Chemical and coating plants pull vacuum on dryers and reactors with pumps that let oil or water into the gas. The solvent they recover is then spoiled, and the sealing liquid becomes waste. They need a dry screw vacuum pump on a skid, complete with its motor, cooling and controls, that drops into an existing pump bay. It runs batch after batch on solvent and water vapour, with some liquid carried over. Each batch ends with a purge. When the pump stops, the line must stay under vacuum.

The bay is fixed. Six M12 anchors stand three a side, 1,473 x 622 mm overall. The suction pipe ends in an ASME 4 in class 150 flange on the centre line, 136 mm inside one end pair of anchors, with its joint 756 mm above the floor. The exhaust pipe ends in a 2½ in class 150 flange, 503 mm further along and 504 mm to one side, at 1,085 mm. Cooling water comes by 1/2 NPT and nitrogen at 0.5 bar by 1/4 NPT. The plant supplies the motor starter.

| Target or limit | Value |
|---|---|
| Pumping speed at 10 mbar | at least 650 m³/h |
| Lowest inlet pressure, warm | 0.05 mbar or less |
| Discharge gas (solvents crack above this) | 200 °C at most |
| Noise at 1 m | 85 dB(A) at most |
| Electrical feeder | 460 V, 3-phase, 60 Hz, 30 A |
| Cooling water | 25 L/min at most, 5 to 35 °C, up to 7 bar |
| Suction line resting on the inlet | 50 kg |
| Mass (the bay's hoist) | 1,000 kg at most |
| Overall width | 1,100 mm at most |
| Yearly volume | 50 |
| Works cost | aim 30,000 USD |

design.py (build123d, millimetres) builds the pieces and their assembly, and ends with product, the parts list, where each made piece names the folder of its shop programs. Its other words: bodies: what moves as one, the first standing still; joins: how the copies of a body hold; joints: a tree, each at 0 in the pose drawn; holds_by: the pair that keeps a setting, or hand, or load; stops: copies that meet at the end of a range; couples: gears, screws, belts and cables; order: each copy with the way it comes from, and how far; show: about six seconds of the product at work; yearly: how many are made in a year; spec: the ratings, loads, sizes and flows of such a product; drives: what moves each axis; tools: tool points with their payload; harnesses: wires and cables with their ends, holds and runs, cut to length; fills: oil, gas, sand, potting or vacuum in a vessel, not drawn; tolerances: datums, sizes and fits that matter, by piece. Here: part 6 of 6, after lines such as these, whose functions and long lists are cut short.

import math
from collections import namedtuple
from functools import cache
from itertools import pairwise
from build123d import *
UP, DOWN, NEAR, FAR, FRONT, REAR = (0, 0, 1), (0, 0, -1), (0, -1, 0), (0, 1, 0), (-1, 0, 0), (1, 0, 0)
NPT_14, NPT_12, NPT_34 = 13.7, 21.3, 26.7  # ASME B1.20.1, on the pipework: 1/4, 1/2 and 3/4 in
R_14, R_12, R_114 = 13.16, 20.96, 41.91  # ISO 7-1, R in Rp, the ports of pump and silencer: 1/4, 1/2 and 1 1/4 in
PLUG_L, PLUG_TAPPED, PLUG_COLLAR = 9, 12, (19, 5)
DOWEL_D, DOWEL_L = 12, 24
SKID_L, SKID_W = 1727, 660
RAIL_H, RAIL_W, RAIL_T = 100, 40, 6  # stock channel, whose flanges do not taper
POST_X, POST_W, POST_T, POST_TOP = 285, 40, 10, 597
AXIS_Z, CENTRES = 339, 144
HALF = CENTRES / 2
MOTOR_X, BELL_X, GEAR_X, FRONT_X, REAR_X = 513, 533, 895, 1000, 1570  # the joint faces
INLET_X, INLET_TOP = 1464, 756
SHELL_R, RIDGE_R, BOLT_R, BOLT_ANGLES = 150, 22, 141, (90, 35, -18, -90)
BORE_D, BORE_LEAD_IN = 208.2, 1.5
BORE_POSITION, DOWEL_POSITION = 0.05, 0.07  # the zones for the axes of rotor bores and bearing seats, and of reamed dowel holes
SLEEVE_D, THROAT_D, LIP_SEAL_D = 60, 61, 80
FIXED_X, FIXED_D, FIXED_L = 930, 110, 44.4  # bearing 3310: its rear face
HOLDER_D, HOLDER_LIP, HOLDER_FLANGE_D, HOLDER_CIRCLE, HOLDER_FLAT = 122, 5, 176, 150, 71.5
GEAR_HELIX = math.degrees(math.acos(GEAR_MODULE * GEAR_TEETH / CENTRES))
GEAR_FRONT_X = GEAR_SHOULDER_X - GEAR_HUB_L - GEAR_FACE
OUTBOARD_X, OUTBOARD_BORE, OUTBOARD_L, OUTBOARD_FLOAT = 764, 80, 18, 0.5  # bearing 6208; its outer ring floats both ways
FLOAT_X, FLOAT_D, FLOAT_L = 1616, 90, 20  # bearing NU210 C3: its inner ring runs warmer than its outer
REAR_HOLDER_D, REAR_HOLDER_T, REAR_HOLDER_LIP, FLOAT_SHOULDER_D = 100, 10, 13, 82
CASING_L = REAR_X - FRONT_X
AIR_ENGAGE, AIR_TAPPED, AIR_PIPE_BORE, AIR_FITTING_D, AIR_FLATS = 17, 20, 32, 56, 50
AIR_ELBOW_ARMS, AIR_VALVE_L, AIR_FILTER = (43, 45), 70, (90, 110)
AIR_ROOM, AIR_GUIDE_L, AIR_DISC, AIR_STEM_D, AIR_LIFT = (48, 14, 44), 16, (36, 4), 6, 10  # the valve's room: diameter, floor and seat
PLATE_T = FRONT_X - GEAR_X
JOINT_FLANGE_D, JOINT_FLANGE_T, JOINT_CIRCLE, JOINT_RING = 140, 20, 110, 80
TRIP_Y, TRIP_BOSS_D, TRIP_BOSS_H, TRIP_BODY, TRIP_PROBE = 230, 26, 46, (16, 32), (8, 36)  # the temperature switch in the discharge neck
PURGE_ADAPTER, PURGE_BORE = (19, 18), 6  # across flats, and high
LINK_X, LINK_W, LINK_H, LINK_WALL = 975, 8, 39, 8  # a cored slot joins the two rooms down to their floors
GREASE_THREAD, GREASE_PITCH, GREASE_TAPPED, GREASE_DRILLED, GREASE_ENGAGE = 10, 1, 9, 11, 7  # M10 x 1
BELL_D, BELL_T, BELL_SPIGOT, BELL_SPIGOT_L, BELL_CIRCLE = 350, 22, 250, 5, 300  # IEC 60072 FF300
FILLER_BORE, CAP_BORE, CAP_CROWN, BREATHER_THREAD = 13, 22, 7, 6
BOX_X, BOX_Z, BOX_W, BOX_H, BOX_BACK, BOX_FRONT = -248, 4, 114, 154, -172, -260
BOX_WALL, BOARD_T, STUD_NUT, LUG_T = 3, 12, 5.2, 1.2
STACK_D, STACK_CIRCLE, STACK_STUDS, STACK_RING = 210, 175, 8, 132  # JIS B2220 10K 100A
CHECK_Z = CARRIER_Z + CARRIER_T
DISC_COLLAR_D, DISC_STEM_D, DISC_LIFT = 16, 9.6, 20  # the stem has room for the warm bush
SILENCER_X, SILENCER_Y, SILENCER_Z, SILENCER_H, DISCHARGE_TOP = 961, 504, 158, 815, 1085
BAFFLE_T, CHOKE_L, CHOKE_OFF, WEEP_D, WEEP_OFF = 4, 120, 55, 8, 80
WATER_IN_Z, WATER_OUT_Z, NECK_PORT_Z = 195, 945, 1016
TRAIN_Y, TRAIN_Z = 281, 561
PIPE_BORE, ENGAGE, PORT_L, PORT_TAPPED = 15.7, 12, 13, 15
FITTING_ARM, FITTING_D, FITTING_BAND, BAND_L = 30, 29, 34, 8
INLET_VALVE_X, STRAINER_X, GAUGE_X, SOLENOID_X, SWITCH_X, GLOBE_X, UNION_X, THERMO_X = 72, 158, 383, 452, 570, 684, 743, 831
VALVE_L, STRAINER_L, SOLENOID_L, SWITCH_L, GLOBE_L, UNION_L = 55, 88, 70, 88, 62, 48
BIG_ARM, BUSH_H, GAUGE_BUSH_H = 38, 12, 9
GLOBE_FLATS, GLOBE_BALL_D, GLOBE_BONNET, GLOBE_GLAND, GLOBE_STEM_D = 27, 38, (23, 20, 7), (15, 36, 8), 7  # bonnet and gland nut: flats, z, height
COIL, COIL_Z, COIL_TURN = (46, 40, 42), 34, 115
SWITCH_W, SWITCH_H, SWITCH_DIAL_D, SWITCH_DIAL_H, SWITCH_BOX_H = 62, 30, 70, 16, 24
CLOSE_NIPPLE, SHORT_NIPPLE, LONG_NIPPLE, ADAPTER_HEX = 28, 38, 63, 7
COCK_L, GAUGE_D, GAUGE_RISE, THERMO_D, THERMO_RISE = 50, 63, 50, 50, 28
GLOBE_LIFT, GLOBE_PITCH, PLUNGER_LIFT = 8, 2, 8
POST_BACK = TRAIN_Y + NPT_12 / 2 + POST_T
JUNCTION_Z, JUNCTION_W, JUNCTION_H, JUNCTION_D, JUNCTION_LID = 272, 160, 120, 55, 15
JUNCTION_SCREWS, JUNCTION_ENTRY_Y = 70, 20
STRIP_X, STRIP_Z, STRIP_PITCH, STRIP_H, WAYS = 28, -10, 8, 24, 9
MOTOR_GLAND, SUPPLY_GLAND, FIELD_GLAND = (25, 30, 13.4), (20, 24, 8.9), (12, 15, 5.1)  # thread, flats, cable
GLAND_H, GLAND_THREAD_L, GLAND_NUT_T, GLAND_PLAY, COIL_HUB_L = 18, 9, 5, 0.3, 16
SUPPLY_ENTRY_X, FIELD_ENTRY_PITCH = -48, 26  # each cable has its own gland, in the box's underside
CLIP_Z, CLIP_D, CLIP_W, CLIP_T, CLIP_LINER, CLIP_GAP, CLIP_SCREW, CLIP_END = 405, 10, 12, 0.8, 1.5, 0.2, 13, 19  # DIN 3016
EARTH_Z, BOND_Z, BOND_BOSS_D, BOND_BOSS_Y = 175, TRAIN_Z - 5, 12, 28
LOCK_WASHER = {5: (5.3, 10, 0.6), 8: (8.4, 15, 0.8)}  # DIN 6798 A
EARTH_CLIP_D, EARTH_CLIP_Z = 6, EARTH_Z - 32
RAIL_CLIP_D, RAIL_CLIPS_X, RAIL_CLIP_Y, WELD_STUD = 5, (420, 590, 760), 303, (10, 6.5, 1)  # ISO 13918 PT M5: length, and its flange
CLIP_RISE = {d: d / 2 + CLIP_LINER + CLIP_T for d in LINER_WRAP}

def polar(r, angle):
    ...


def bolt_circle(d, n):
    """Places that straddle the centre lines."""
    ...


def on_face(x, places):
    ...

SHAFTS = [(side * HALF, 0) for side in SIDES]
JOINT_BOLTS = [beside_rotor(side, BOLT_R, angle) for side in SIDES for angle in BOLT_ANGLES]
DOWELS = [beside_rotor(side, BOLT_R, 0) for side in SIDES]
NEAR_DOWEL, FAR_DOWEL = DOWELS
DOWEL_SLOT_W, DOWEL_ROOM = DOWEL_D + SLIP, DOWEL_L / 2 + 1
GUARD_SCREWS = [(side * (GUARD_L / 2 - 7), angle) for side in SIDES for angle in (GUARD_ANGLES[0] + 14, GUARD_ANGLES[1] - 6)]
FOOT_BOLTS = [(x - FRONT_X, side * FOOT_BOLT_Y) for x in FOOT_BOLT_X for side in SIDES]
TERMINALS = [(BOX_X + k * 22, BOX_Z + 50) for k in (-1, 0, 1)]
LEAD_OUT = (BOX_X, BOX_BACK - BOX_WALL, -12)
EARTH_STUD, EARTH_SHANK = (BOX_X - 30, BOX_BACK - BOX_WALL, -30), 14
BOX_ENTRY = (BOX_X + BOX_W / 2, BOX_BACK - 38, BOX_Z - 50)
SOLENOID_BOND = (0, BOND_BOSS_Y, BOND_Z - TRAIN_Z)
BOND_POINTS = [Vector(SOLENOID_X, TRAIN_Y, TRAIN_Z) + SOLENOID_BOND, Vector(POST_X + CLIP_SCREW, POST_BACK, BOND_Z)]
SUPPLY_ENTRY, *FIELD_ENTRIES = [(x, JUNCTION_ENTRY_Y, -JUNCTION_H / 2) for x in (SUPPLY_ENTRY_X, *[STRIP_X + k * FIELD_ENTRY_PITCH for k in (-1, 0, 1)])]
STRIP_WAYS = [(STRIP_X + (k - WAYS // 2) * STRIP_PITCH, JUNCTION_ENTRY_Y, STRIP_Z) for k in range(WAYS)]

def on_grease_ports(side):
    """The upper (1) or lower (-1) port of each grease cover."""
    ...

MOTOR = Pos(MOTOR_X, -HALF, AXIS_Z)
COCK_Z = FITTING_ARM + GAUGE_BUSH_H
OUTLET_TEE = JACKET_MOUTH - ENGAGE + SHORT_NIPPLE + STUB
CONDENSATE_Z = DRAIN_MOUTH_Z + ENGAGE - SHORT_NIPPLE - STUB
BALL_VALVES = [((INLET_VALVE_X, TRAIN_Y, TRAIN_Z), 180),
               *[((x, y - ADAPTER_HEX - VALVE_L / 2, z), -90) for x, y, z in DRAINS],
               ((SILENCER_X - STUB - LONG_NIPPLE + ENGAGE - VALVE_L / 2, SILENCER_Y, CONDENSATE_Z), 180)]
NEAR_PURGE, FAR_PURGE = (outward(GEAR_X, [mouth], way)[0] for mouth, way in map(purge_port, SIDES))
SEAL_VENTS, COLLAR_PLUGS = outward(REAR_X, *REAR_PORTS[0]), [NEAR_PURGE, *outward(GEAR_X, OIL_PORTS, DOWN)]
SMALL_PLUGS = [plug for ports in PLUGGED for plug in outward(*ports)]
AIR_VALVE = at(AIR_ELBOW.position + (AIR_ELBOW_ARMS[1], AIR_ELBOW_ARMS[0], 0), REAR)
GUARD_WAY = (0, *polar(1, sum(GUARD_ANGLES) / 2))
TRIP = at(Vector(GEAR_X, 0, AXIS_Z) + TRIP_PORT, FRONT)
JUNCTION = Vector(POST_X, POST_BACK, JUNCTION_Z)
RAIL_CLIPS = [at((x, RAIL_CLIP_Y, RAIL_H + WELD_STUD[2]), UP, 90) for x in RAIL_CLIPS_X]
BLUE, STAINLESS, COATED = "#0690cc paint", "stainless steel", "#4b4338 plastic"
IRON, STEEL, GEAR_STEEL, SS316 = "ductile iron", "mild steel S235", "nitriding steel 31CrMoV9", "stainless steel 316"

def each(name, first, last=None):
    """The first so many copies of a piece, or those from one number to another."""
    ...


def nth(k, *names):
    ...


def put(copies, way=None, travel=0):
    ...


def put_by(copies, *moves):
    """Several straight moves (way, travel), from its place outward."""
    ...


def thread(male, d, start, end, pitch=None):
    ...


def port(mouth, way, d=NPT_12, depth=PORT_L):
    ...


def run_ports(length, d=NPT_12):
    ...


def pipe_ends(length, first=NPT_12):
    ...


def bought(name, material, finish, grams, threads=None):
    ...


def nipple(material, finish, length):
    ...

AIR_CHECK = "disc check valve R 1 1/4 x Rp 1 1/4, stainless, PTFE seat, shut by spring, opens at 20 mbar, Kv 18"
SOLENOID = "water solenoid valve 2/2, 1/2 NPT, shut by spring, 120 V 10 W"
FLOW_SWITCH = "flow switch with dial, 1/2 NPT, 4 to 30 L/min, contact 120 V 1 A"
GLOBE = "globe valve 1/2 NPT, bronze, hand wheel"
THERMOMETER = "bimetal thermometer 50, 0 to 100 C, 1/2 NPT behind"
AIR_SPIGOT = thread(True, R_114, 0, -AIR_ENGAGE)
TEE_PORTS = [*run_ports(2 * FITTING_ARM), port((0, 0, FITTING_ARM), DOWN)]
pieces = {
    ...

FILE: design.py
    "Solenoid valve": bought(SOLENOID, "brass", "brass", 650, [*run_ports(SOLENOID_L), port(SOLENOID_BOND, NEAR, 5, 9)]),
    "Solenoid plunger": bought(SOLENOID, "stainless steel 430", STAINLESS, 33),
    "Solenoid coil": bought(SOLENOID, "epoxy", "black plastic", 280),
    "Solenoid cap": bought(SOLENOID, "PP", "#d01c34 plastic", 1),
    "Flow switch": bought(FLOW_SWITCH, "brass", "brass", 1100, run_ports(SWITCH_L)),
    "Flow switch box": bought(FLOW_SWITCH, "PA6", "black plastic", 110),
    "Flow switch cap": bought(FLOW_SWITCH, "PP", "#b01418 plastic", 1),
    "Flow dial case": bought(FLOW_SWITCH, "stainless steel 304", STAINLESS, 90),
    "Flow dial": bought(FLOW_SWITCH, "aluminium", "white paint", 5),
    "Flow pointer": bought(FLOW_SWITCH, "aluminium", "black paint", 0.3),
    "Flow window": bought(FLOW_SWITCH, "PC", "clear", 6),
    "Globe valve": bought(GLOBE, "bronze", "brass", 280, [*run_ports(GLOBE_L), thread(False, GLOBE_STEM_D, 20, 34, GLOBE_PITCH)]),
    "Globe stem": bought(GLOBE, "brass", "brass", 26, [thread(True, GLOBE_STEM_D, 20, 38, GLOBE_PITCH)]),
    "Globe wheel": bought(GLOBE, "aluminium", "#b01c24 paint", 22),
    "Thermometer": bought(THERMOMETER, "stainless steel 304", STAINLESS, 120, [thread(True, NPT_12, -THERMO_RISE, -THERMO_RISE - ENGAGE)]),
    "Thermometer dial": bought(THERMOMETER, "aluminium", "white paint", 2),
    "Thermometer pointer": bought(THERMOMETER, "aluminium", "black paint", 0.2),
    "Thermometer window": bought(THERMOMETER, "PC", "clear", 2.7),
    "Strainer": bought("Y-strainer 1/2 NPT, bronze, 40 mesh", "bronze", BLUE, 520, run_ports(STRAINER_L)),
    "Union": bought("pipe union 1/2 NPT, class 150", "malleable iron", BLUE, 200, run_ports(UNION_L)),
    "Gauge tee": bought("pipe tee 1/2 NPT, class 150", "malleable iron", BLUE, 170, TEE_PORTS),
    "Outlet tee": bought("pipe tee 1/2 NPT, class 150, stainless", SS316, STAINLESS, 170, TEE_PORTS),
    "Thermometer tee": bought("pipe tee 3/4 NPT, class 150", "malleable iron", BLUE, 270, [*run_ports(2 * BIG_ARM, NPT_34), port((0, 0, BIG_ARM), DOWN, NPT_34)]),
    "Elbow": bought("pipe elbow 1/2 NPT, class 150", "malleable iron", BLUE, 120, TEE_PORTS[1:]),
    "Condensate elbow": bought("pipe elbow 1/2 NPT, class 150, stainless", SS316, STAINLESS, 120, TEE_PORTS[1:]),
    "Reducing bush": bought("reducing bush 3/4 x 1/2 NPT", "steel", BLUE, 55, [thread(True, NPT_34, 0, -ENGAGE), port((0, 0, BUSH_H), DOWN)]),
    "Gauge bush": bought("reducing bush 1/2 x 1/4 NPT", "steel", BLUE, 40, [thread(True, NPT_12, 0, -ENGAGE), port((0, 0, GAUGE_BUSH_H), DOWN, NPT_14)]),
    "Close nipple": nipple("galvanised steel", BLUE, CLOSE_NIPPLE),
    "Short nipple": nipple("galvanised steel", BLUE, SHORT_NIPPLE),
    "Short brass nipple": nipple("brass", "brass", SHORT_NIPPLE),
    "Long brass nipple": nipple("brass", "brass", LONG_NIPPLE),
    "Drain nipple": bought("hexagon nipple R 1/2 x 1/2 NPT", SS316, STAINLESS, 52,
                           [thread(True, R_12, 0, -ENGAGE), thread(True, NPT_12, ADAPTER_HEX, ADAPTER_HEX + ENGAGE)]),
    "Stainless nipple": bought(f"pipe nipple R 1/2 x 1/2 NPT x {SHORT_NIPPLE}", SS316, STAINLESS, 46, pipe_ends(SHORT_NIPPLE, R_12)),
    "Condensate nipple": nipple(SS316, STAINLESS, LONG_NIPPLE),
    "Tube elbow": bought("compression elbow, 12 tube x R 1/2", SS316, STAINLESS, 150, [thread(True, R_12, 0, -ENGAGE)]),
    "Tube connector": bought("compression connector, 12 tube x R 1/2", SS316, STAINLESS, 100, [thread(True, R_12, 0, -ENGAGE)]),
    "Small plug": bought("socket pipe plug DIN 906 R 1/4", SS316, BLUE, 9, [thread(True, R_14, 0, -PLUG_L)]),
    "Collar plug": bought("socket collar plug G 1/4, DIN 3852 form E, with FKM seal", SS316, BLUE, 19, [thread(True, R_14, 0, -PLUG_L)]),
    "Seal vent": bought("screened breather vent R 1/4", SS316, STAINLESS, 15, [thread(True, R_14, 0, -PLUG_L)]),
    "Purge adapter": bought("adapter R 1/4 x 1/4 NPT female", SS316, STAINLESS, 35, [thread(True, R_14, 0, -PLUG_L), port((0, 0, PURGE_ADAPTER[1]), DOWN, NPT_14)]),
    "Air elbow": bought("street elbow R 1 1/4 x Rp 1 1/4, ISO 4144", SS316, STAINLESS, 690,
                        [AIR_SPIGOT, port((AIR_ELBOW_ARMS[1], 0, AIR_ELBOW_ARMS[0]), FRONT, R_114, AIR_ENGAGE)]),
    "Air valve": bought(AIR_CHECK, SS316, STAINLESS, 820, [AIR_SPIGOT, port((0, 0, AIR_VALVE_L), DOWN, R_114, AIR_ENGAGE)]),
    "Air valve disc": bought(AIR_CHECK, SS316, STAINLESS, 38),
    "Air filter": bought("air intake filter R 1 1/4, 90 x 110, 10 micron, 120 m3/h", "steel", "black paint", 450, [AIR_SPIGOT]),
    "Water plug": bought("socket pipe plug DIN 906 R 1/2", SS316, BLUE, 23, [thread(True, R_12, 0, -PLUG_L)]),
    "Relief plug": bought("socket pipe plug DIN 906 M10 x 1", "steel", BLUE, 4, [thread(True, GREASE_THREAD, 0, -GREASE_ENGAGE, GREASE_PITCH)]),
    "Sealing ring": bought("flat sealing ring 30 x 36 x 2, NBR", "rubber NBR", "black rubber", 0.8),
    "Breather": bought("breather plug M6, brass, with filter", "brass", BLUE, 8, [thread(True, BREATHER_THREAD, 0, -BREATHER_THREAD)]),
    "Square plug": bought("square head pipe plug R 1/2", SS316, STAINLESS, 60, [thread(True, R_12, 0, -ENGAGE)]),
    "Grease cup": bought("screw-down grease cup DIN 3411, size 1, M10 x 1", "steel", "zinc steel", 40, [thread(True, GREASE_THREAD, 0, -GREASE_ENGAGE, GREASE_PITCH)]),
}


def rotor_set(k):
    """What turns with the drive rotor (1) or the driven rotor (2)."""
    return [*nth(k, "Front sleeve", "Shim", "Seal bellows", "Fixed bearing inner", "Locking assembly", "Rear sleeve", "Slinger", "Roller bearing inner"),
            *[copy for end in (k, k + 2) for copy in nth(end, "Lock nut", "Tab washer", "Sleeve O-ring")]]


def joined(how, copy, *others):
    return [[other, copy, how] for other in others]


ROTORS, GEARS = ("Drive rotor-1", "Driven rotor-1"), ("Drive gear-1", "Driven gear-1")
LEVERS = ("water valve", "plate drain", "jacket drain", "condensate drain")
LEVER_COPIES = [nth(1, "Water lever", "Water grip", "Water valve"), *[nth(k, "Drain lever", "Drain grip", "Drain valve") for k in (1, 2, 3)]]
VESSEL_STACK = ["Bottom head-1", "Vessel shell-1", *[copy for k in (1, 2, 3) for copy in nth(k, "Baffle", "Vessel course")], "Top head-1"]
MOTOR_COPIES = [*nth(1, "Motor frame", "Motor stator", "Motor winding", "Motor shaft", "Fan cowl", "Terminal box", "Terminal board", "Earth stud", "Rating plate", "Motor eye bolt"),
                *each("Motor bearing outer", 2), *each("Motor bearing inner", 2), *each("Terminal stud", 3)]

# Studs, set screws, countersunk screws and the motor's screws go in with locking compound, and pipe threads with sealant
joins = [
    # Skid: MIG fillet welds
    *[join for rail in each("Side rail", 2) for join in joined("weld", rail, *each("End rail", 2), *each("Cross plate", 2))],
    *joined("weld", "Side rail-2", "Post-1", *each("Weld stud", 3)),
    # Spool and silencer: TIG
    *joined("weld", "Spool pipe-1", "Spool flange-1", "Inlet flange-1"),
    *[[*pair, "weld"] for pair in pairwise(["Jacket ring-1", *VESSEL_STACK, "Jacket ring-2"])], ["Inlet neck-1", "Vessel shell-1", "weld"],
    *joined("weld", "Jacket shell-1", *each("Jacket ring", 2), "Inlet neck-1", *each("Socket", 3)),
    *joined("weld", "Outlet neck-1", "Top head-1", "Discharge flange-1", "Socket-4"),
    *[[*nth(k, "Choke tube", "Baffle"), "weld"] for k in (1, 2, 3)],
    ["Joint flange-1", "Inlet neck-1", "weld"], ["Socket-5", "Bottom head-1", "weld"],
    # The nuts of the compression fittings swage their ferrules on to the tubes
    *joined("crimp", "Transfer tube-1", "Tube elbow-1", "Tube connector-1"),
    # The dowels are m6 in H7, a driving fit, and are drawn at their nominal size
    *joined("press", "Casing-1", *each("Dowel", 4)), *joined("press", "Front plate-1", *each("Dowel", 5, 6)),
    *joined("press", "Front plate-1", *each("Front lip seal", 2), *each("Seat O-ring", 2)),
    *joined("press", "Rear plate-1", *each("Rear lip seal", 2)), *[[*nth(k, "Grease seal", "Rear holder"), "press"] for k in (1, 2)],
    ["Drive seat O-ring-1", "Seal cover-1", "press"], ["Check bush-1", "Valve carrier-1", "snap"], ["Check seat-1", "Check body-1", "snap"],
    *joined("press", "Drive rotor-1", "Outboard bearing inner-1", "Drive seal head-1"), ["Circlip-1", "Drive rotor-1", "snap"],
    *[join for k, rotor, gear in zip((1, 2), ROTORS, GEARS) for join in (
        *joined("press", rotor, *nth(k, "Fixed bearing inner", "Roller bearing inner")),
        *joined("press", f"Locking assembly-{k}", rotor, gear))],  # its screws spread it once the rotors are timed
    *[[lever, grip, "press"] for lever, grip, _ in LEVER_COPIES],
    *joined("press", "Gauge case-1", "Gauge dial-1", "Gauge window-1"), ["Gauge pointer-1", "Gauge dial-1", "press"],
]

skid_steps = [
    put("Side rail-1"), put(each("End rail", 2), FAR, 30), put("Side rail-2", FAR, 30), put([*each("Cross plate", 2), "Post-1", *each("Weld stud", 3)], UP, 30),
]

# The rotors stand in the front plate's bearings before the casing is lowered over them, so their crests never lie on the bore
cartridge_steps = [
    put(ROTORS[0]), put(ROTORS[1], FAR, 80), put(each("Sleeve O-ring", 2), FRONT, 380), put(each("Sleeve O-ring", 3, 4), REAR, 90),
    put(each("Front sleeve", 2), FRONT, 380), put(each("Rear sleeve", 2), REAR, 90),
    {"group": "front plate", "steps": [
        put("Front plate-1"), put(each("Front lip seal", 2), FRONT, 100), *[put(nth(k, "Seal seat", "Seat O-ring"), FRONT, 80) for k in (1, 2)],
        put(each("Dowel", 5, 6), FRONT, 20),
        put(each("Water O-ring", 3), REAR, 10), put("Blank O-ring-1", DOWN, 20), put("Discharge blank-1", DOWN, 20), put(each("Blank screw", 4), DOWN, 40)]},
    put("@front plate", FRONT, 420),
    put(each("Seal bellows", 2), FRONT, 340), put(each("Shim", 2), FRONT, 310), put(each("Front holder", 2), FRONT, 310),
    *[put(nth(k, "Fixed bearing outer", "Fixed bearing inner"), FRONT, 310) for k in (1, 2)],
    *[put(each(name, 2), FRONT, 260) for name in ("Tab washer", "Lock nut", "Bearing retainer")], put(each("Retainer washer", 8), FRONT, 10), put(each("Retainer screw", 8), FRONT, 40),
]

bare_pump_steps = [
    *cartridge_steps,
    {"group": "casing", "steps": [
        put("Casing-1"), put("Bottom gasket-1", DOWN, 60), put("Bottom cover-1", DOWN, 60), put(each("Cover screw", 8), DOWN, 60),
        put(each("Eye bolt", 2, 3), UP, 40), put(each("Dowel", 2), FRONT, 20), put(each("Dowel", 3, 4), REAR, 20),
        put("Casing O-ring-1", FRONT, 20), put("Casing O-ring-2", REAR, 20), put(each("Joint stud", 8), FRONT, 30)]},
    put("@casing", REAR, 800), put(each("Front plate screw", 4), FRONT, 130),
    {"group": "rear plate", "steps": [put("Rear plate-1"), put(each("Rear lip seal", 2), REAR, 60)]},
    put("@rear plate", REAR, 90), put(each("Rear plate screw", 8), REAR, 35),
    put(each("Slinger", 2) + each("Rear O-ring", 2), REAR, 60),
    *[step for k in (1, 2) for step in (
        {"group": f"rear holder {k}", "steps": [put(f"Rear holder-{k}"), put(f"Grease seal-{k}", REAR, 45)]}, put(f"@rear holder {k}", REAR, 55))],
    *[put(nth(k, "Roller bearing outer", "Roller bearing inner"), REAR, 50) for k in (1, 2)],
    put(each("Tab washer", 3, 4), REAR, 30), put(each("Lock nut", 3, 4) + each("Rear O-ring", 3, 4), REAR, 30), put(nth(1, "Grease cover", "Driven grease cover"), REAR, 30),
    put(each("Grease cover screw", 8), REAR, 45),
    *[put(each(name, 2), on_grease_ports(side)[0].z_axis.direction, 12) for name, side in (("Grease cup", 1), ("Relief plug", -1))],
]

pump_steps = [
    {"group": "pump", "steps": bare_pump_steps}, put("@pump", UP, 60),
    *[put_by(copy, (UP, lift), ((0, y, 0), 0.6)) for k, (_, y) in enumerate(FOOT_BOLTS, 1) for copy, lift in zip(nth(k, "Foot washer", "Foot bolt"), (2, 51))],
    put(GEARS[0], FRONT, 245), {**put(GEARS[1], FRONT, 60), "lead": -math.pi * CENTRES / math.tan(math.radians(GEAR_HELIX)), "at": [GEAR_FRONT_X, HALF, AXIS_Z]},
    put(each("Locking assembly", 2), FRONT, 225),
    put(nth(1, "Outboard bearing outer", "Outboard bearing inner"), FRONT, 160), put("Circlip-1", FRONT, 140),
    put("Gear cover O-ring-1", FRONT, 270), put("Gear cover-1", FRONT, 270),
    *[put_by(copy, (FRONT, 23), (Vector(0, y, z).normalized(), 35)) for k, (y, z) in enumerate(JOINT_BOLTS, 1) for copy in nth(k, "Joint washer", "Joint nut")],
    put("Backing ring-1", FRONT, 240), put("Drive seal head-1", FRONT, 240),
    {"group": "seal cover", "steps": [
        put("Seal cover-1"), put(nth(1, "Drive seal seat", "Drive seat O-ring"), REAR, 50), put(nth(1, "Seal cover O-ring", "Duct O-ring"), REAR, 50), put("Duct plug-1", UP, 10)]},
    put("@seal cover", FRONT, 240), put(each("Seal cover screw", 4), FRONT, 240),
    put("Pump key-1", NEAR, 12), put("Pump hub-1", FRONT, 160), put_by("Set screw-1", (NEAR, 32), (FRONT, 140)), put("Coupling spider-1", FRONT, 110),
]

motor_steps = [
    {"group": "motor", "steps": [
        put("Motor plate-1"), put(each("Bell bolt", 4), FRONT, 50), put(MOTOR_COPIES, FRONT, 110), put(each("Motor screw", 4), REAR, 45),
        put("Motor key-1", NEAR, 12), put("Motor hub-1", REAR, 60), put("Set screw-2", NEAR, 22),
        put("Motor gland-1", REAR, 15), put_by("Motor gland nut-1", (FRONT, 25), (NEAR, 80))]},
    put("@motor", FRONT, 110),
    *[put_by(copy, (REAR, 24), ((0, y, z), 0.5)) for k, (y, z) in enumerate(bolt_circle(BELL_CIRCLE, 4), 1) for copy in nth(k, "Bell washer", "Bell nut")],
    put_by("Coupling guard-1", (GUARD_WAY, 20), (REAR, 8), (GUARD_WAY, 60)),
    *[put(f"Guard screw-{k}", (0, *polar(1, angle)), 14) for k, (_, angle) in enumerate(GUARD_SCREWS, 1)],
]

trim_steps = [
    put(["Top gasket-1", "Plate gasket-1"], UP, 70), put(["Top cover-1", "Plate cover-1"], UP, 70), put(each("Cover screw", 9, 24), UP, 30),
    put(["Eye bolt-1", "Water plug-1", "Filler neck-1", "Tube elbow-1"], UP, 35), put("Sealing ring-1", UP, 10), put("Filler cap-1", UP, 20), put("Breather-1", UP, 10),
    *[put(f"{name}-{k}", way, 12) for name, ports in (("Small plug", SMALL_PLUGS), ("Collar plug", COLLAR_PLUGS), ("Seal vent", SEAL_VENTS), ("Purge adapter", [FAR_PURGE]))
      for k, (_, way) in enumerate(ports, 1)],
    put("Air elbow-1", FAR, 25), put(nth(1, "Air valve", "Air valve disc"), REAR, 25), put("Air filter-1", REAR, 25),
    *[put(copies, way, 20) for k, way in ((1, NEAR), (2, FAR))
      for copies in (*nth(k, "Level scale", "Level gasket", "Level glass", "Glass cushion", "Level frame"), each("Level screw", 4 * k - 3, 4 * k))],
    put(each("Drain nipple", 2), NEAR, 20), put(LEVER_COPIES[1], NEAR, 20), put(LEVER_COPIES[2], NEAR, 20),
]

inlet_steps = [
    put(["Inlet O-ring-1", *each("Inlet stud", 8)], UP, 30),
    {"group": "carrier", "steps": [put("Valve carrier-1"), put(["Check bush-1", "Inlet O-ring-2"], UP, 35)]},
    {"group": "check body", "steps": [put("Check body-1"), put("Check seat-1", DOWN, 60)]},
    *[put(copy, UP, 150) for copy in ("@carrier", "Check disc-1", "@check body", "Inlet O-ring-3")],
    {"group": "spool", "steps": [put("Spool pipe-1"), put("Spool flange-1", DOWN, 30), put("Inlet flange-1", UP, 35)]},
    put("@spool", UP, 60),
    *[put_by(copy, (UP, 30), ((x, y, 0), 0.6)) for k, (x, y) in enumerate(bolt_circle(STACK_CIRCLE, STACK_STUDS), 1) for copy in nth(k, "Inlet washer", "Inlet nut")],
]

silencer_steps = [
    *[{"group": f"baffle {k}", "steps": [put(f"Baffle-{k}"), put(f"Choke tube-{k}", DOWN, 70)]} for k in (1, 2, 3)],
    {"group": "silencer", "steps": [
        put("Vessel shell-1"),
        *[step for k in (1, 2, 3) for step in (put(f"@baffle {k}", UP, CHOKE_L + 20), put(f"Vessel course-{k}", UP, 20))], put("Top head-1", UP, 20),
        put("Jacket ring-2", UP, 20), put("Jacket shell-1", DOWN, SILENCER_H), put("Inlet neck-1", NEAR, 60),  # welded to the vessel through its open bottom
        put("Bottom head-1", DOWN, 20), put("Jacket ring-1", DOWN, 20), put("Joint flange-1", NEAR, 25), put("Outlet neck-1", UP, 20),
        put(each("Socket", 2), FRONT, 20), put(each("Socket", 3, 4), REAR, 20), put("Socket-5", DOWN, 20), put("Discharge flange-1", UP, 35),
        put(["Stainless nipple-1", "Square plug-1"], FRONT, 20), put(["Square plug-2", "Tube connector-1"], REAR, 20), put("Transfer tube-1", REAR, 30),
        put("Outlet tee-1", FRONT, 20), put(nth(2, "Thermometer", "Thermometer dial", "Thermometer pointer", "Thermometer window"), FRONT, 55),
        put("Stainless nipple-2", DOWN, 20), put("Condensate elbow-1", DOWN, 20), put("Condensate nipple-1", FRONT, 20), put(LEVER_COPIES[3], FRONT, 20)]},
    put("Silencer O-ring-1", FAR, 10), put("@silencer", FAR, 40),
    *[put_by(f"Silencer bolt-{k}", (FAR, 42), (REAR if x > 0 else FRONT, 150)) for k, (x, _) in enumerate(bolt_circle(JOINT_CIRCLE, 4), 1)],
]

water_steps = [
    put("Down pipe-1", UP, 20), put("Elbow-1", UP, 20), put("Cross pipe-1", FAR, 20), put("Elbow-2", FAR, 20),
    *[put(copies, FRONT, 20) for copies in (
        "Short nipple-2", "Reducing bush-1", "Thermometer tee-1", "Reducing bush-2", "Short nipple-1", "Union-1", "Close nipple-2",
        nth(1, "Globe valve", "Globe stem", "Globe wheel"), "Long brass nipple-2",
        nth(1, "Flow switch", "Flow switch box", "Flow switch cap", "Flow dial case", "Flow dial", "Flow pointer", "Flow window"), "Long brass nipple-1",
        nth(1, "Solenoid valve", "Solenoid plunger", "Solenoid coil", "Solenoid cap"), "Close nipple-1", "Gauge tee-1", "Supply pipe-1",
        "Strainer-1", "Short brass nipple-1", LEVER_COPIES[0])],
    put("U-bolt-1", NEAR, 50), put(each("U-bolt nut", 2), FAR, 15),
    put(["Gauge bush-1", "Reducing bush-3"], UP, 20), put(nth(1, "Gauge cock", "Cock handle"), UP, 20),
    put(nth(1, "Gauge stem", "Gauge case", "Gauge dial", "Gauge pointer", "Gauge window"), UP, 20),
    put(nth(1, "Thermometer", "Thermometer dial", "Thermometer pointer", "Thermometer window"), UP, 55),
]

wiring_steps = [
    put([*nth(1, "Junction box", "Terminal strip", "Earth bridge"), *each("Terminal clamp", WAYS)], FAR, 20),
    put(nth(1, "Clip band", "Clip liner"), FAR, 20), put(nth(1, "Earth cable clamp", "Earth cable clamp liner"), FAR, 20), put(each("Post screw", 4), FAR, 55),
    put(["Earth washer-1", *each("Bond washer", 2)], FAR, 10), put(["Earth screw-1", *each("Bond screw", 2)], FAR, 15),
    put_by("Temperature switch-1", (FRONT, 40), (DOWN, 100)), *[put(nth(k, "Rail clip", "Rail clip liner"), UP, 15) for k in (1, 2, 3)], put(each("Rail clip nut", 3), UP, 15),
    put(["Control gland-1", *each("Field gland", 3)], DOWN, 10), put_by(["Control gland nut-1", *each("Field gland nut", 3)], (UP, 8), (FAR, 45)),
    put("Junction lid-1", FAR, 30), put("Terminal lid-1", NEAR, 100),
]


def in_box(x, y, z):
    """A point of the motor's terminal box; y counts from the box's floor."""
    return MOTOR.position + (x, BOX_BACK - BOX_WALL - y, z)


def lug(k, layer):
    x, z = TERMINALS[k]
    return {"on": f"Terminal stud-{k + 1}", "by": "ring M6", "at": in_box(x, BOARD_T + STUD_NUT + layer * (STUD_NUT + LUG_T), z), "out": DOWN, "row": NEAR}


def strip_end(side, ways):
    """Ferrules in the upper (1) or lower (-1) side of these ways, counted from 1."""
    pins = {str(way): JUNCTION + STRIP_WAYS[way - 1] + (0, 0, side * STRIP_H / 2) for way in ways}
    return {"on": "Terminal strip-1", "by": "ferrule", "at": sum(pins.values(), Vector()) / len(pins), "out": (0, 0, side), "row": REAR, "pins": pins}


def under_junction(x, beyond, out=0):
    return JUNCTION + (x, JUNCTION_ENTRY_Y + out, -JUNCTION_H / 2 - beyond)


def field_ways(k):
    return range(3 * k - 2, 3 * k + 1)


def field_gland(k):
    return {"by": f"Field gland-{k}", "at": under_junction(FIELD_ENTRIES[k - 1][0], GLAND_H / 2), "along": UP}


def field_cable(k, unit, kind="3x0.5 cable"):
    return {"kind": kind, "d": FIELD_GLAND[2], "from": unit, "to": f"{unit} ways",
            "cores": [[CONTROL_CORES[way][0], str(pin), str(way), *CONTROL_CORES[way][1:]] for pin, way in enumerate(field_ways(k), 1)]}


PHASES = (("U", "brown"), ("V", "black"), ("W", "grey"))
MOTOR_AMPS, MOTOR_ENTRY = 23, MOTOR.position + BOX_ENTRY
COIL_WAY = Vector(*polar(1, COIL_TURN))
EARTH_CORE = ("PE", "green-yellow", 0)
MOTOR_CORES = [*[(phase, colour, MOTOR_AMPS) for phase, colour in PHASES], EARTH_CORE]
CONTROL_CORES = dict(enumerate((("HEAT IN", "brown", 0.5), ("HEAT OUT", "blue", 0.5), EARTH_CORE, ("FLOW IN", "black", 0.5), ("FLOW OUT", "grey", 0.5), EARTH_CORE,
                                ("VALVE", "brown", 0.1), ("N", "blue", 0.1), EARTH_CORE), 1))
SUPPLY_CORES = {1: "red", 2: "white", 4: "black", 5: "grey", 7: "brown", 8: "blue", 9: "green-yellow"}

# The starter, with its isolator, fuses, overload relay and stop button, stands apart.
# Power: 460 V 3-phase 23 A from the starter, by a 4 x 6 cable to the motor's studs; motor and skid each have an earth stud.
# Control: 120 V, fused 2 A in the starter, by a 7 x 1 cable to the junction box. Ways 1 to 3 take the temperature switch and 4 to 6 the
# flow switch: they lie in series in the contactor's holding circuit, and stop the pump at 180 C of discharge gas or without water.
# Ways 7 to 9 feed the water solenoid (0.1 A), which opens with the contactor.
# Taped pipe threads are no earth path, so a wire bonds the solenoid valve to the post.
harnesses = [
    *[{"name": f"Motor lead {phase}", "after": "Motor gland nut-1",
       "ends": {"winding": {"on": "Motor winding-1", "by": "lead", "at": in_box(BOX_X + 5.5 * (k - 1), 0, LEAD_OUT[2]), "out": NEAR}, "stud": lug(k, 0)},
       "runs": [["winding", 67 if k == 1 else 70, "stud"]],
       "wires": [[phase, "winding.1", "stud.1", f"6 mm2 flex {colour}", MOTOR_AMPS]]} for k, (phase, colour) in enumerate(PHASES)],
    {"name": "Motor supply", "after": "Control gland nut-1",
     "ends": {"starter": {"by": "open", "at": MOTOR_ENTRY + (GLAND_H + 14, 0, 0), "out": FRONT},
              "jacket": {"by": "strip", "at": MOTOR_ENTRY - (GLAND_THREAD_L + 2, 0, 0), "along": FRONT},
              "PE": {"on": "Earth stud-1", "by": "ring M6", "at": in_box(EARTH_STUD[0], 2 * STUD_NUT + LUG_T, EARTH_STUD[2]), "out": REAR, "row": NEAR},
              **{phase: lug(k, 1) for k, (phase, _) in enumerate(PHASES)}},
     "holds": {"gland": {"by": "Motor gland-1", "at": MOTOR_ENTRY + (GLAND_H / 2, 0, 0), "along": FRONT}},
     "runs": [["starter", 23, "gland", 20, "jacket"], ["jacket", 130, "U"], ["jacket", 115, "V"], ["jacket", 110, "W"], ["jacket", 76, "PE"]],
     "cables": [{"kind": "4x6 cable", "d": MOTOR_GLAND[2], "from": "starter", "to": "jacket",
                 "cores": [[net, str(k), str(k), colour, amps] for k, (net, colour, amps) in enumerate(MOTOR_CORES, 1)]}],
     "wires": [[net, f"jacket.{k}", f"{net}.1", f"6 mm2 flex {colour}", amps] for k, (net, colour, amps) in enumerate(MOTOR_CORES, 1)]},
    {"name": "Temperature trip", "after": "Control gland nut-1",
     "ends": {"trip": {"on": "Temperature switch-1", "by": "lead", "at": TRIP.position - (TRIP_BODY[1], 0, 0), "out": FRONT}, "trip ways": strip_end(-1, field_ways(1))},
     "holds": {"gland": field_gland(1),
               **{f"clip {k}": {"by": f"Rail clip liner-{k}", "at": clip.position + (0, 0, CLIP_RISE[RAIL_CLIP_D]), "along": FRONT} for k, clip in enumerate(RAIL_CLIPS, 1)}},
     "runs": [["trip", 230, "clip 3", 172, "clip 2", 172, "clip 1", 190, "gland", 43, "trip ways"]],
     "cables": [field_cable(1, "trip", "3x0.5 silicone cable")]},
    {"name": "Water controls", "after": "Control gland nut-1",
     "ends": {"solenoid": {"on": "Solenoid coil-1", "by": "lead", "out": COIL_WAY,
                           "at": COIL_WAY * (COIL[0] / 2 + COIL_HUB_L) + (SOLENOID_X, TRAIN_Y, TRAIN_Z + COIL_Z + COIL[2] / 2)},
              "switch": {"on": "Flow switch-1", "by": "lead", "at": (SWITCH_X, TRAIN_Y + SWITCH_W / 2, TRAIN_Z - 6), "out": FAR},
              "switch ways": strip_end(-1, field_ways(2)), "solenoid ways": strip_end(-1, field_ways(3))},
     "holds": {"fork": {"at": (POST_X + 70, POST_BACK + 18, TRAIN_Z - 6), "along": FRONT},
               "clip": {"by": "Clip liner-1", "at": (POST_X, POST_BACK + CLIP_RISE[CLIP_D], CLIP_Z), "along": DOWN},
               "drip loops": {"at": under_junction(JUNCTION_W / 2 + 18, 0), "along": DOWN}, "switch gland": field_gland(2), "solenoid gland": field_gland(3)},
     "runs": [["solenoid", 120, "fork"], ["switch", 262, "fork"],
              {"via": ["fork", 204, [POST_X + 8, POST_BACK + 20, TRAIN_Z - 8], "clip"], "cover": "ties", "dressed": True},
              {"via": ["clip", 265, under_junction(JUNCTION_W / 2 + 10, -JUNCTION_H - 20), "drip loops"], "cover": "ties"},
              ["drip loops", 150, under_junction(JUNCTION_W / 2 - 17, 60), "switch gland", 42, "switch ways"],
              ["drip loops", 110, under_junction(JUNCTION_W / 2 - 4, 44), "solenoid gland", 43, "solenoid ways"]],
     "cables": [field_cable(2, "switch"), field_cable(3, "solenoid")]},
    {"name": "Control supply", "after": "Control gland nut-1",
     "ends": {"starter": {"by": "open", "at": under_junction(SUPPLY_ENTRY_X, 70, 85), "out": NEAR}, "strip": strip_end(1, SUPPLY_CORES)},
     "holds": {"gland": {"by": "Control gland-1", "at": under_junction(SUPPLY_ENTRY_X, GLAND_H / 2), "along": UP}},
     "runs": [["starter", 119, "gland", 195, JUNCTION + ((SUPPLY_ENTRY_X + STRIP_X) / 2, JUNCTION_ENTRY_Y, JUNCTION_H / 2 - 14), "strip"]],
     "cables": [{"kind": "7x1 cable", "d": SUPPLY_GLAND[2], "from": "starter", "to": "strip",
                 "cores": [[CONTROL_CORES[way][0], str(pin), str(way), colour, CONTROL_CORES[way][2]] for pin, (way, colour) in enumerate(SUPPLY_CORES.items(), 1)]}]},
    {"name": "Skid earth", "after": "Earth screw-1",
     "ends": {"plant": {"by": "open", "at": (POST_X, POST_BACK + 95, RAIL_H + 12), "out": NEAR},
              "skid": {"on": "Earth screw-1", "by": "ring M8", "at": (POST_X, POST_BACK + LOCK_WASHER[8][2], EARTH_Z), "out": DOWN, "row": FAR}},
     "holds": {"clamp": {"by": "Earth cable clamp liner-1", "at": (POST_X, POST_BACK + CLIP_RISE[EARTH_CLIP_D], EARTH_CLIP_Z), "along": UP}},
     "runs": [["plant", 108, "clamp", 21, "skid"]],
     "wires": [["PE", "plant.1", "skid.1", "10 mm2 flex green-yellow"]]},
    {"name": "Valve bond", "after": "Earth screw-1",
     "ends": {end: {"on": f"Bond screw-{k}", "by": "ring M5", "at": point + (0, LOCK_WASHER[5][2], 0), "out": way, "row": FAR}
              for k, end, point, way in zip((1, 2), ("valve", "post"), BOND_POINTS, (FRONT, REAR))},
     "runs": [["valve", 134, "post"]],
     "wires": [["PE", "valve.1", "post.1", "4 mm2 flex green-yellow"]]},
]

RPM = 3500
WATER_INLET = [INLET_VALVE_X - VALVE_L / 2, TRAIN_Y, TRAIN_Z]
PURGE_INLET = FAR_PURGE[0] + Vector(FAR_PURGE[1]) * PURGE_ADAPTER[1]
WATER_OUTLET = [SILENCER_X - OUTLET_TEE, SILENCER_Y, WATER_OUT_Z - FITTING_ARM]


def located_by_dowels(joint_x, inward, holes):
    """A housing's datums are its joint face, the near dowel's hole and the far one's flank; its bores are cut in the same set-up."""
    x = joint_x + inward * DOWEL_L / 3
    return {"datums": [(joint_x, 0, BOLT_R), (x, *NEAR_DOWEL), (x, FAR_DOWEL[0], DOWEL_SLOT_W / 2)],
            "features": [{"at": place, "d": d, "position": DOWEL_POSITION if d == DOWEL_D else BORE_POSITION} for d, places in holes for place in places]}


tolerances = {
    "Casing": located_by_dowels(0, 1, [(BORE_D, on_face(CASING_L / 2, SHAFTS)), *[(DOWEL_D, on_face(x, DOWELS)) for x in (DOWEL_L / 4, CASING_L - DOWEL_L / 4)]]),
    "Front plate": located_by_dowels(PLATE_T, -1, [(HOLDER_D, on_face(DOWEL_L / 4, SHAFTS)), (DOWEL_D, on_face(DOWEL_L / 4, DOWELS))]),
    "Rear plate": located_by_dowels(0, 1, [(REAR_HOLDER_D, on_face(FLOAT_X - REAR_X, SHAFTS))]),
    "Gear cover": located_by_dowels(0, -1, [(OUTBOARD_BORE, [(OUTBOARD_X - GEAR_X, -HALF, 0)])]),
}

product = {
    "name": "Dry screw vacuum pump skid",
    "yearly": 50,
    "pieces": pieces,
    "bodies": {
        "frame": ["Casing-1"],
        "drive rotor": [*rotor_set(1), *each("Set screw", 2), *each("Motor bearing inner", 2),
                        *nth(1, "Drive rotor", "Drive gear", "Outboard bearing inner", "Circlip", "Backing ring", "Drive seal head"),
                        *nth(1, "Pump key", "Pump hub", "Coupling spider", "Motor hub", "Motor key", "Motor shaft")],
        "driven rotor": [*rotor_set(2), "Driven rotor-1", "Driven gear-1"],
        "check disc": ["Check disc-1"],
        "air disc": ["Air valve disc-1"],
        "plunger": ["Solenoid plunger-1"],
        "globe stem": ["Globe stem-1", "Globe wheel-1"],
        "cock handle": ["Cock handle-1"],
        **{f"{name} lever": copies[:2] for name, copies in zip(LEVERS, LEVER_COPIES)},
    },
    "joins": joins,
    "tolerances": tolerances,

    "joints": [
        {"name": "drive rotor", "type": "hinge", "on": "frame", "moves": "drive rotor", "at": [FIXED_X, -HALF, AXIS_Z], "axis": REAR},
        {"name": "driven rotor", "type": "hinge", "on": "frame", "moves": "driven rotor", "at": [FIXED_X, HALF, AXIS_Z], "axis": REAR},
        {"name": "check valve", "type": "slide", "on": "frame", "moves": "check disc", "at": [INLET_X, 0, CHECK_Z], "axis": UP, "range": [0, DISC_LIFT], "holds_by": "load"},
        {"name": "air valve", "type": "slide", "on": "frame", "moves": "air disc", "at": AIR_VALVE.position, "axis": FRONT, "range": [0, AIR_LIFT], "holds_by": "load"},
        {"name": "solenoid", "type": "slide", "on": "frame", "moves": "plunger", "at": [SOLENOID_X, TRAIN_Y, TRAIN_Z + COIL_Z], "axis": UP, "range": [0, PLUNGER_LIFT]},
        {"name": "globe valve", "type": "screw", "on": "frame", "moves": "globe stem", "at": [GLOBE_X, TRAIN_Y, TRAIN_Z], "axis": UP, "pitch": GLOBE_PITCH,
         "range": [-360 * GLOBE_LIFT / GLOBE_PITCH, 0]},
        {"name": "gauge cock", "type": "hinge", "on": "frame", "moves": "cock handle", "at": [GAUGE_X, TRAIN_Y, TRAIN_Z + COCK_Z + COCK_L / 2], "axis": NEAR,
         "range": [0, 90], "holds_by": ["Gauge cock-1", "Cock handle-1"]},
        *[{"name": name, "type": "hinge", "on": "frame", "moves": f"{name} lever", "at": middle, "axis": UP, "range": [0, 90], "holds_by": [copies[2], copies[0]]}
          for name, (middle, _), copies in zip(LEVERS, BALL_VALVES, LEVER_COPIES)],
    ],
    "stops": [
        {"joint": "check valve", "at": 0, "between": ["Check disc-1", "Check bush-1"]},
        {"joint": "check valve", "at": DISC_LIFT, "between": ["Check disc-1", "Check seat-1"]},
        *[{"joint": "air valve", "at": end, "between": ["Air valve disc-1", "Air valve-1"]} for end in (0, AIR_LIFT)],
        *[{"joint": "solenoid", "at": end, "between": ["Solenoid plunger-1", "Solenoid valve-1"]} for end in (0, PLUNGER_LIFT)],
        *[{"joint": name, "at": end, "between": [copies[0], copies[2]]} for name, copies in zip(LEVERS, LEVER_COPIES) for end in (0, 90)],
    ],
    "couples": [{"follows": "driven rotor", "drive": "drive rotor", "ratio": -1, "between": ["Driven gear-1", "Drive gear-1"]}],
    "drives": [
        {"joint": "drive rotor", "by": ["Motor frame-1", "Motor shaft-1"], "rated": 41, "peak": 100, "speed": 6 * RPM, "brake": False},
        {"joint": "solenoid", "by": ["Solenoid valve-1", "Solenoid plunger-1"], "rated": 15, "peak": 25, "speed": 100, "brake": False},
    ],
    "tools": [{"on": "Inlet flange-1", "at": [INLET_X, 0, INLET_TOP], "payload_kg": 50}],  # the suction line's weight on the flange
    "fills": [{"in": "Gear cover-1", "of": "mineral oil", "litres": 1.35}],  # to the middle tick, where the gears dip 24 deep
    "order": [*skid_steps, *pump_steps, *motor_steps, *trim_steps, *inlet_steps, *water_steps, *silencer_steps, *wiring_steps],
    "harnesses": harnesses,
    "show": [
        {"move": {"water valve": 90, "globe valve": -360}, "seconds": 1},
        {"move": {"solenoid": PLUNGER_LIFT}, "seconds": 0.3},
        {"move": {"drive rotor": 360, "air valve": AIR_LIFT}, "seconds": 1},
        {"move": {"drive rotor": 1800}, "seconds": 2.5, "steady": True},
        {"move": {"check valve": DISC_LIFT, "air valve": 0, "solenoid": 0, "water valve": 0}, "seconds": 0.7},
        {"move": {"check valve": 0, "plate drain": 90, "jacket drain": 90, "condensate drain": 90}, "seconds": 1},
    ],
    "spec": {
        "size": [SKID_L, 965, DISCHARGE_TOP],
        "grams": 894000,
        "volts": 460, "watts": 15000, "rpm": RPM, "mbar": 0.013, "bar": 7, "range_c": [5, 180],
        "vacuum": nth(1, "Casing", "Rear plate", "Valve carrier", "Check body", "Spool pipe"),
        "wetted": nth(1, "Casing", "Front plate", "Rear plate", "Drive rotor", "Driven rotor", "Check disc", "Check seat", "Check body", "Spool pipe", "Vessel shell"),
        "meets": ["solvent vapour", "water vapour", "N2"],
        "mates": [
            ["Inlet flange-1", "ASME B16.5 4 in class 150, PCD 190.5", [INLET_X, 0, INLET_TOP], UP],
            ["Discharge flange-1", "ASME B16.5 2 1/2 in class 150, PCD 139.7", [SILENCER_X, SILENCER_Y, DISCHARGE_TOP], UP],
            ["Water valve-1", "NPT 1/2", WATER_INLET, FRONT],
            ["Outlet tee-1", "NPT 1/2", WATER_OUTLET, DOWN],
            ["Drain valve-3", "NPT 1/2", [BALL_VALVES[3][0][0] - VALVE_L / 2, SILENCER_Y, CONDENSATE_Z], FRONT],
            ["Purge adapter-1", "NPT 1/4", PURGE_INLET, FAR_PURGE[1]],
        ],
        "loads": [{"joint": "drive rotor", "newton_metres": 41}, {"in": "Jacket shell-1", "bar": 7}],
        "flows": [
            {"of": "water", "bar": 7, "in": Vector(WATER_INLET) + Vector(5, 0, 0), "out": Vector(WATER_OUTLET) + Vector(0, 0, 5),
             "open": {"water valve": 90, "solenoid": PLUNGER_LIFT}, "shut": {"water valve": 0}},
            {"of": "air", "bar": 1, "in": [INLET_X, 0, INLET_TOP - 10], "out": [SILENCER_X, SILENCER_Y, DISCHARGE_TOP - 10],
             "open": {"check valve": 0}, "shut": {"check valve": DISC_LIFT}},
            {"of": "air", "bar": 1, "in": AIR_VALVE.position + (AIR_VALVE_L, 0, 0), "out": [SILENCER_X, SILENCER_Y, DISCHARGE_TOP - 10],
             "open": {"air valve": AIR_LIFT}, "shut": {"air valve": 0}},
            {"of": "N2", "bar": 0.5, "in": PURGE_INLET - Vector(FAR_PURGE[1]) * 5, "out": [LINK_X, -HALF, AXIS_Z + (SLEEVE_D + LIP_SEAL_D) / 4]},  # as far as the near lip
        ],
    },
}
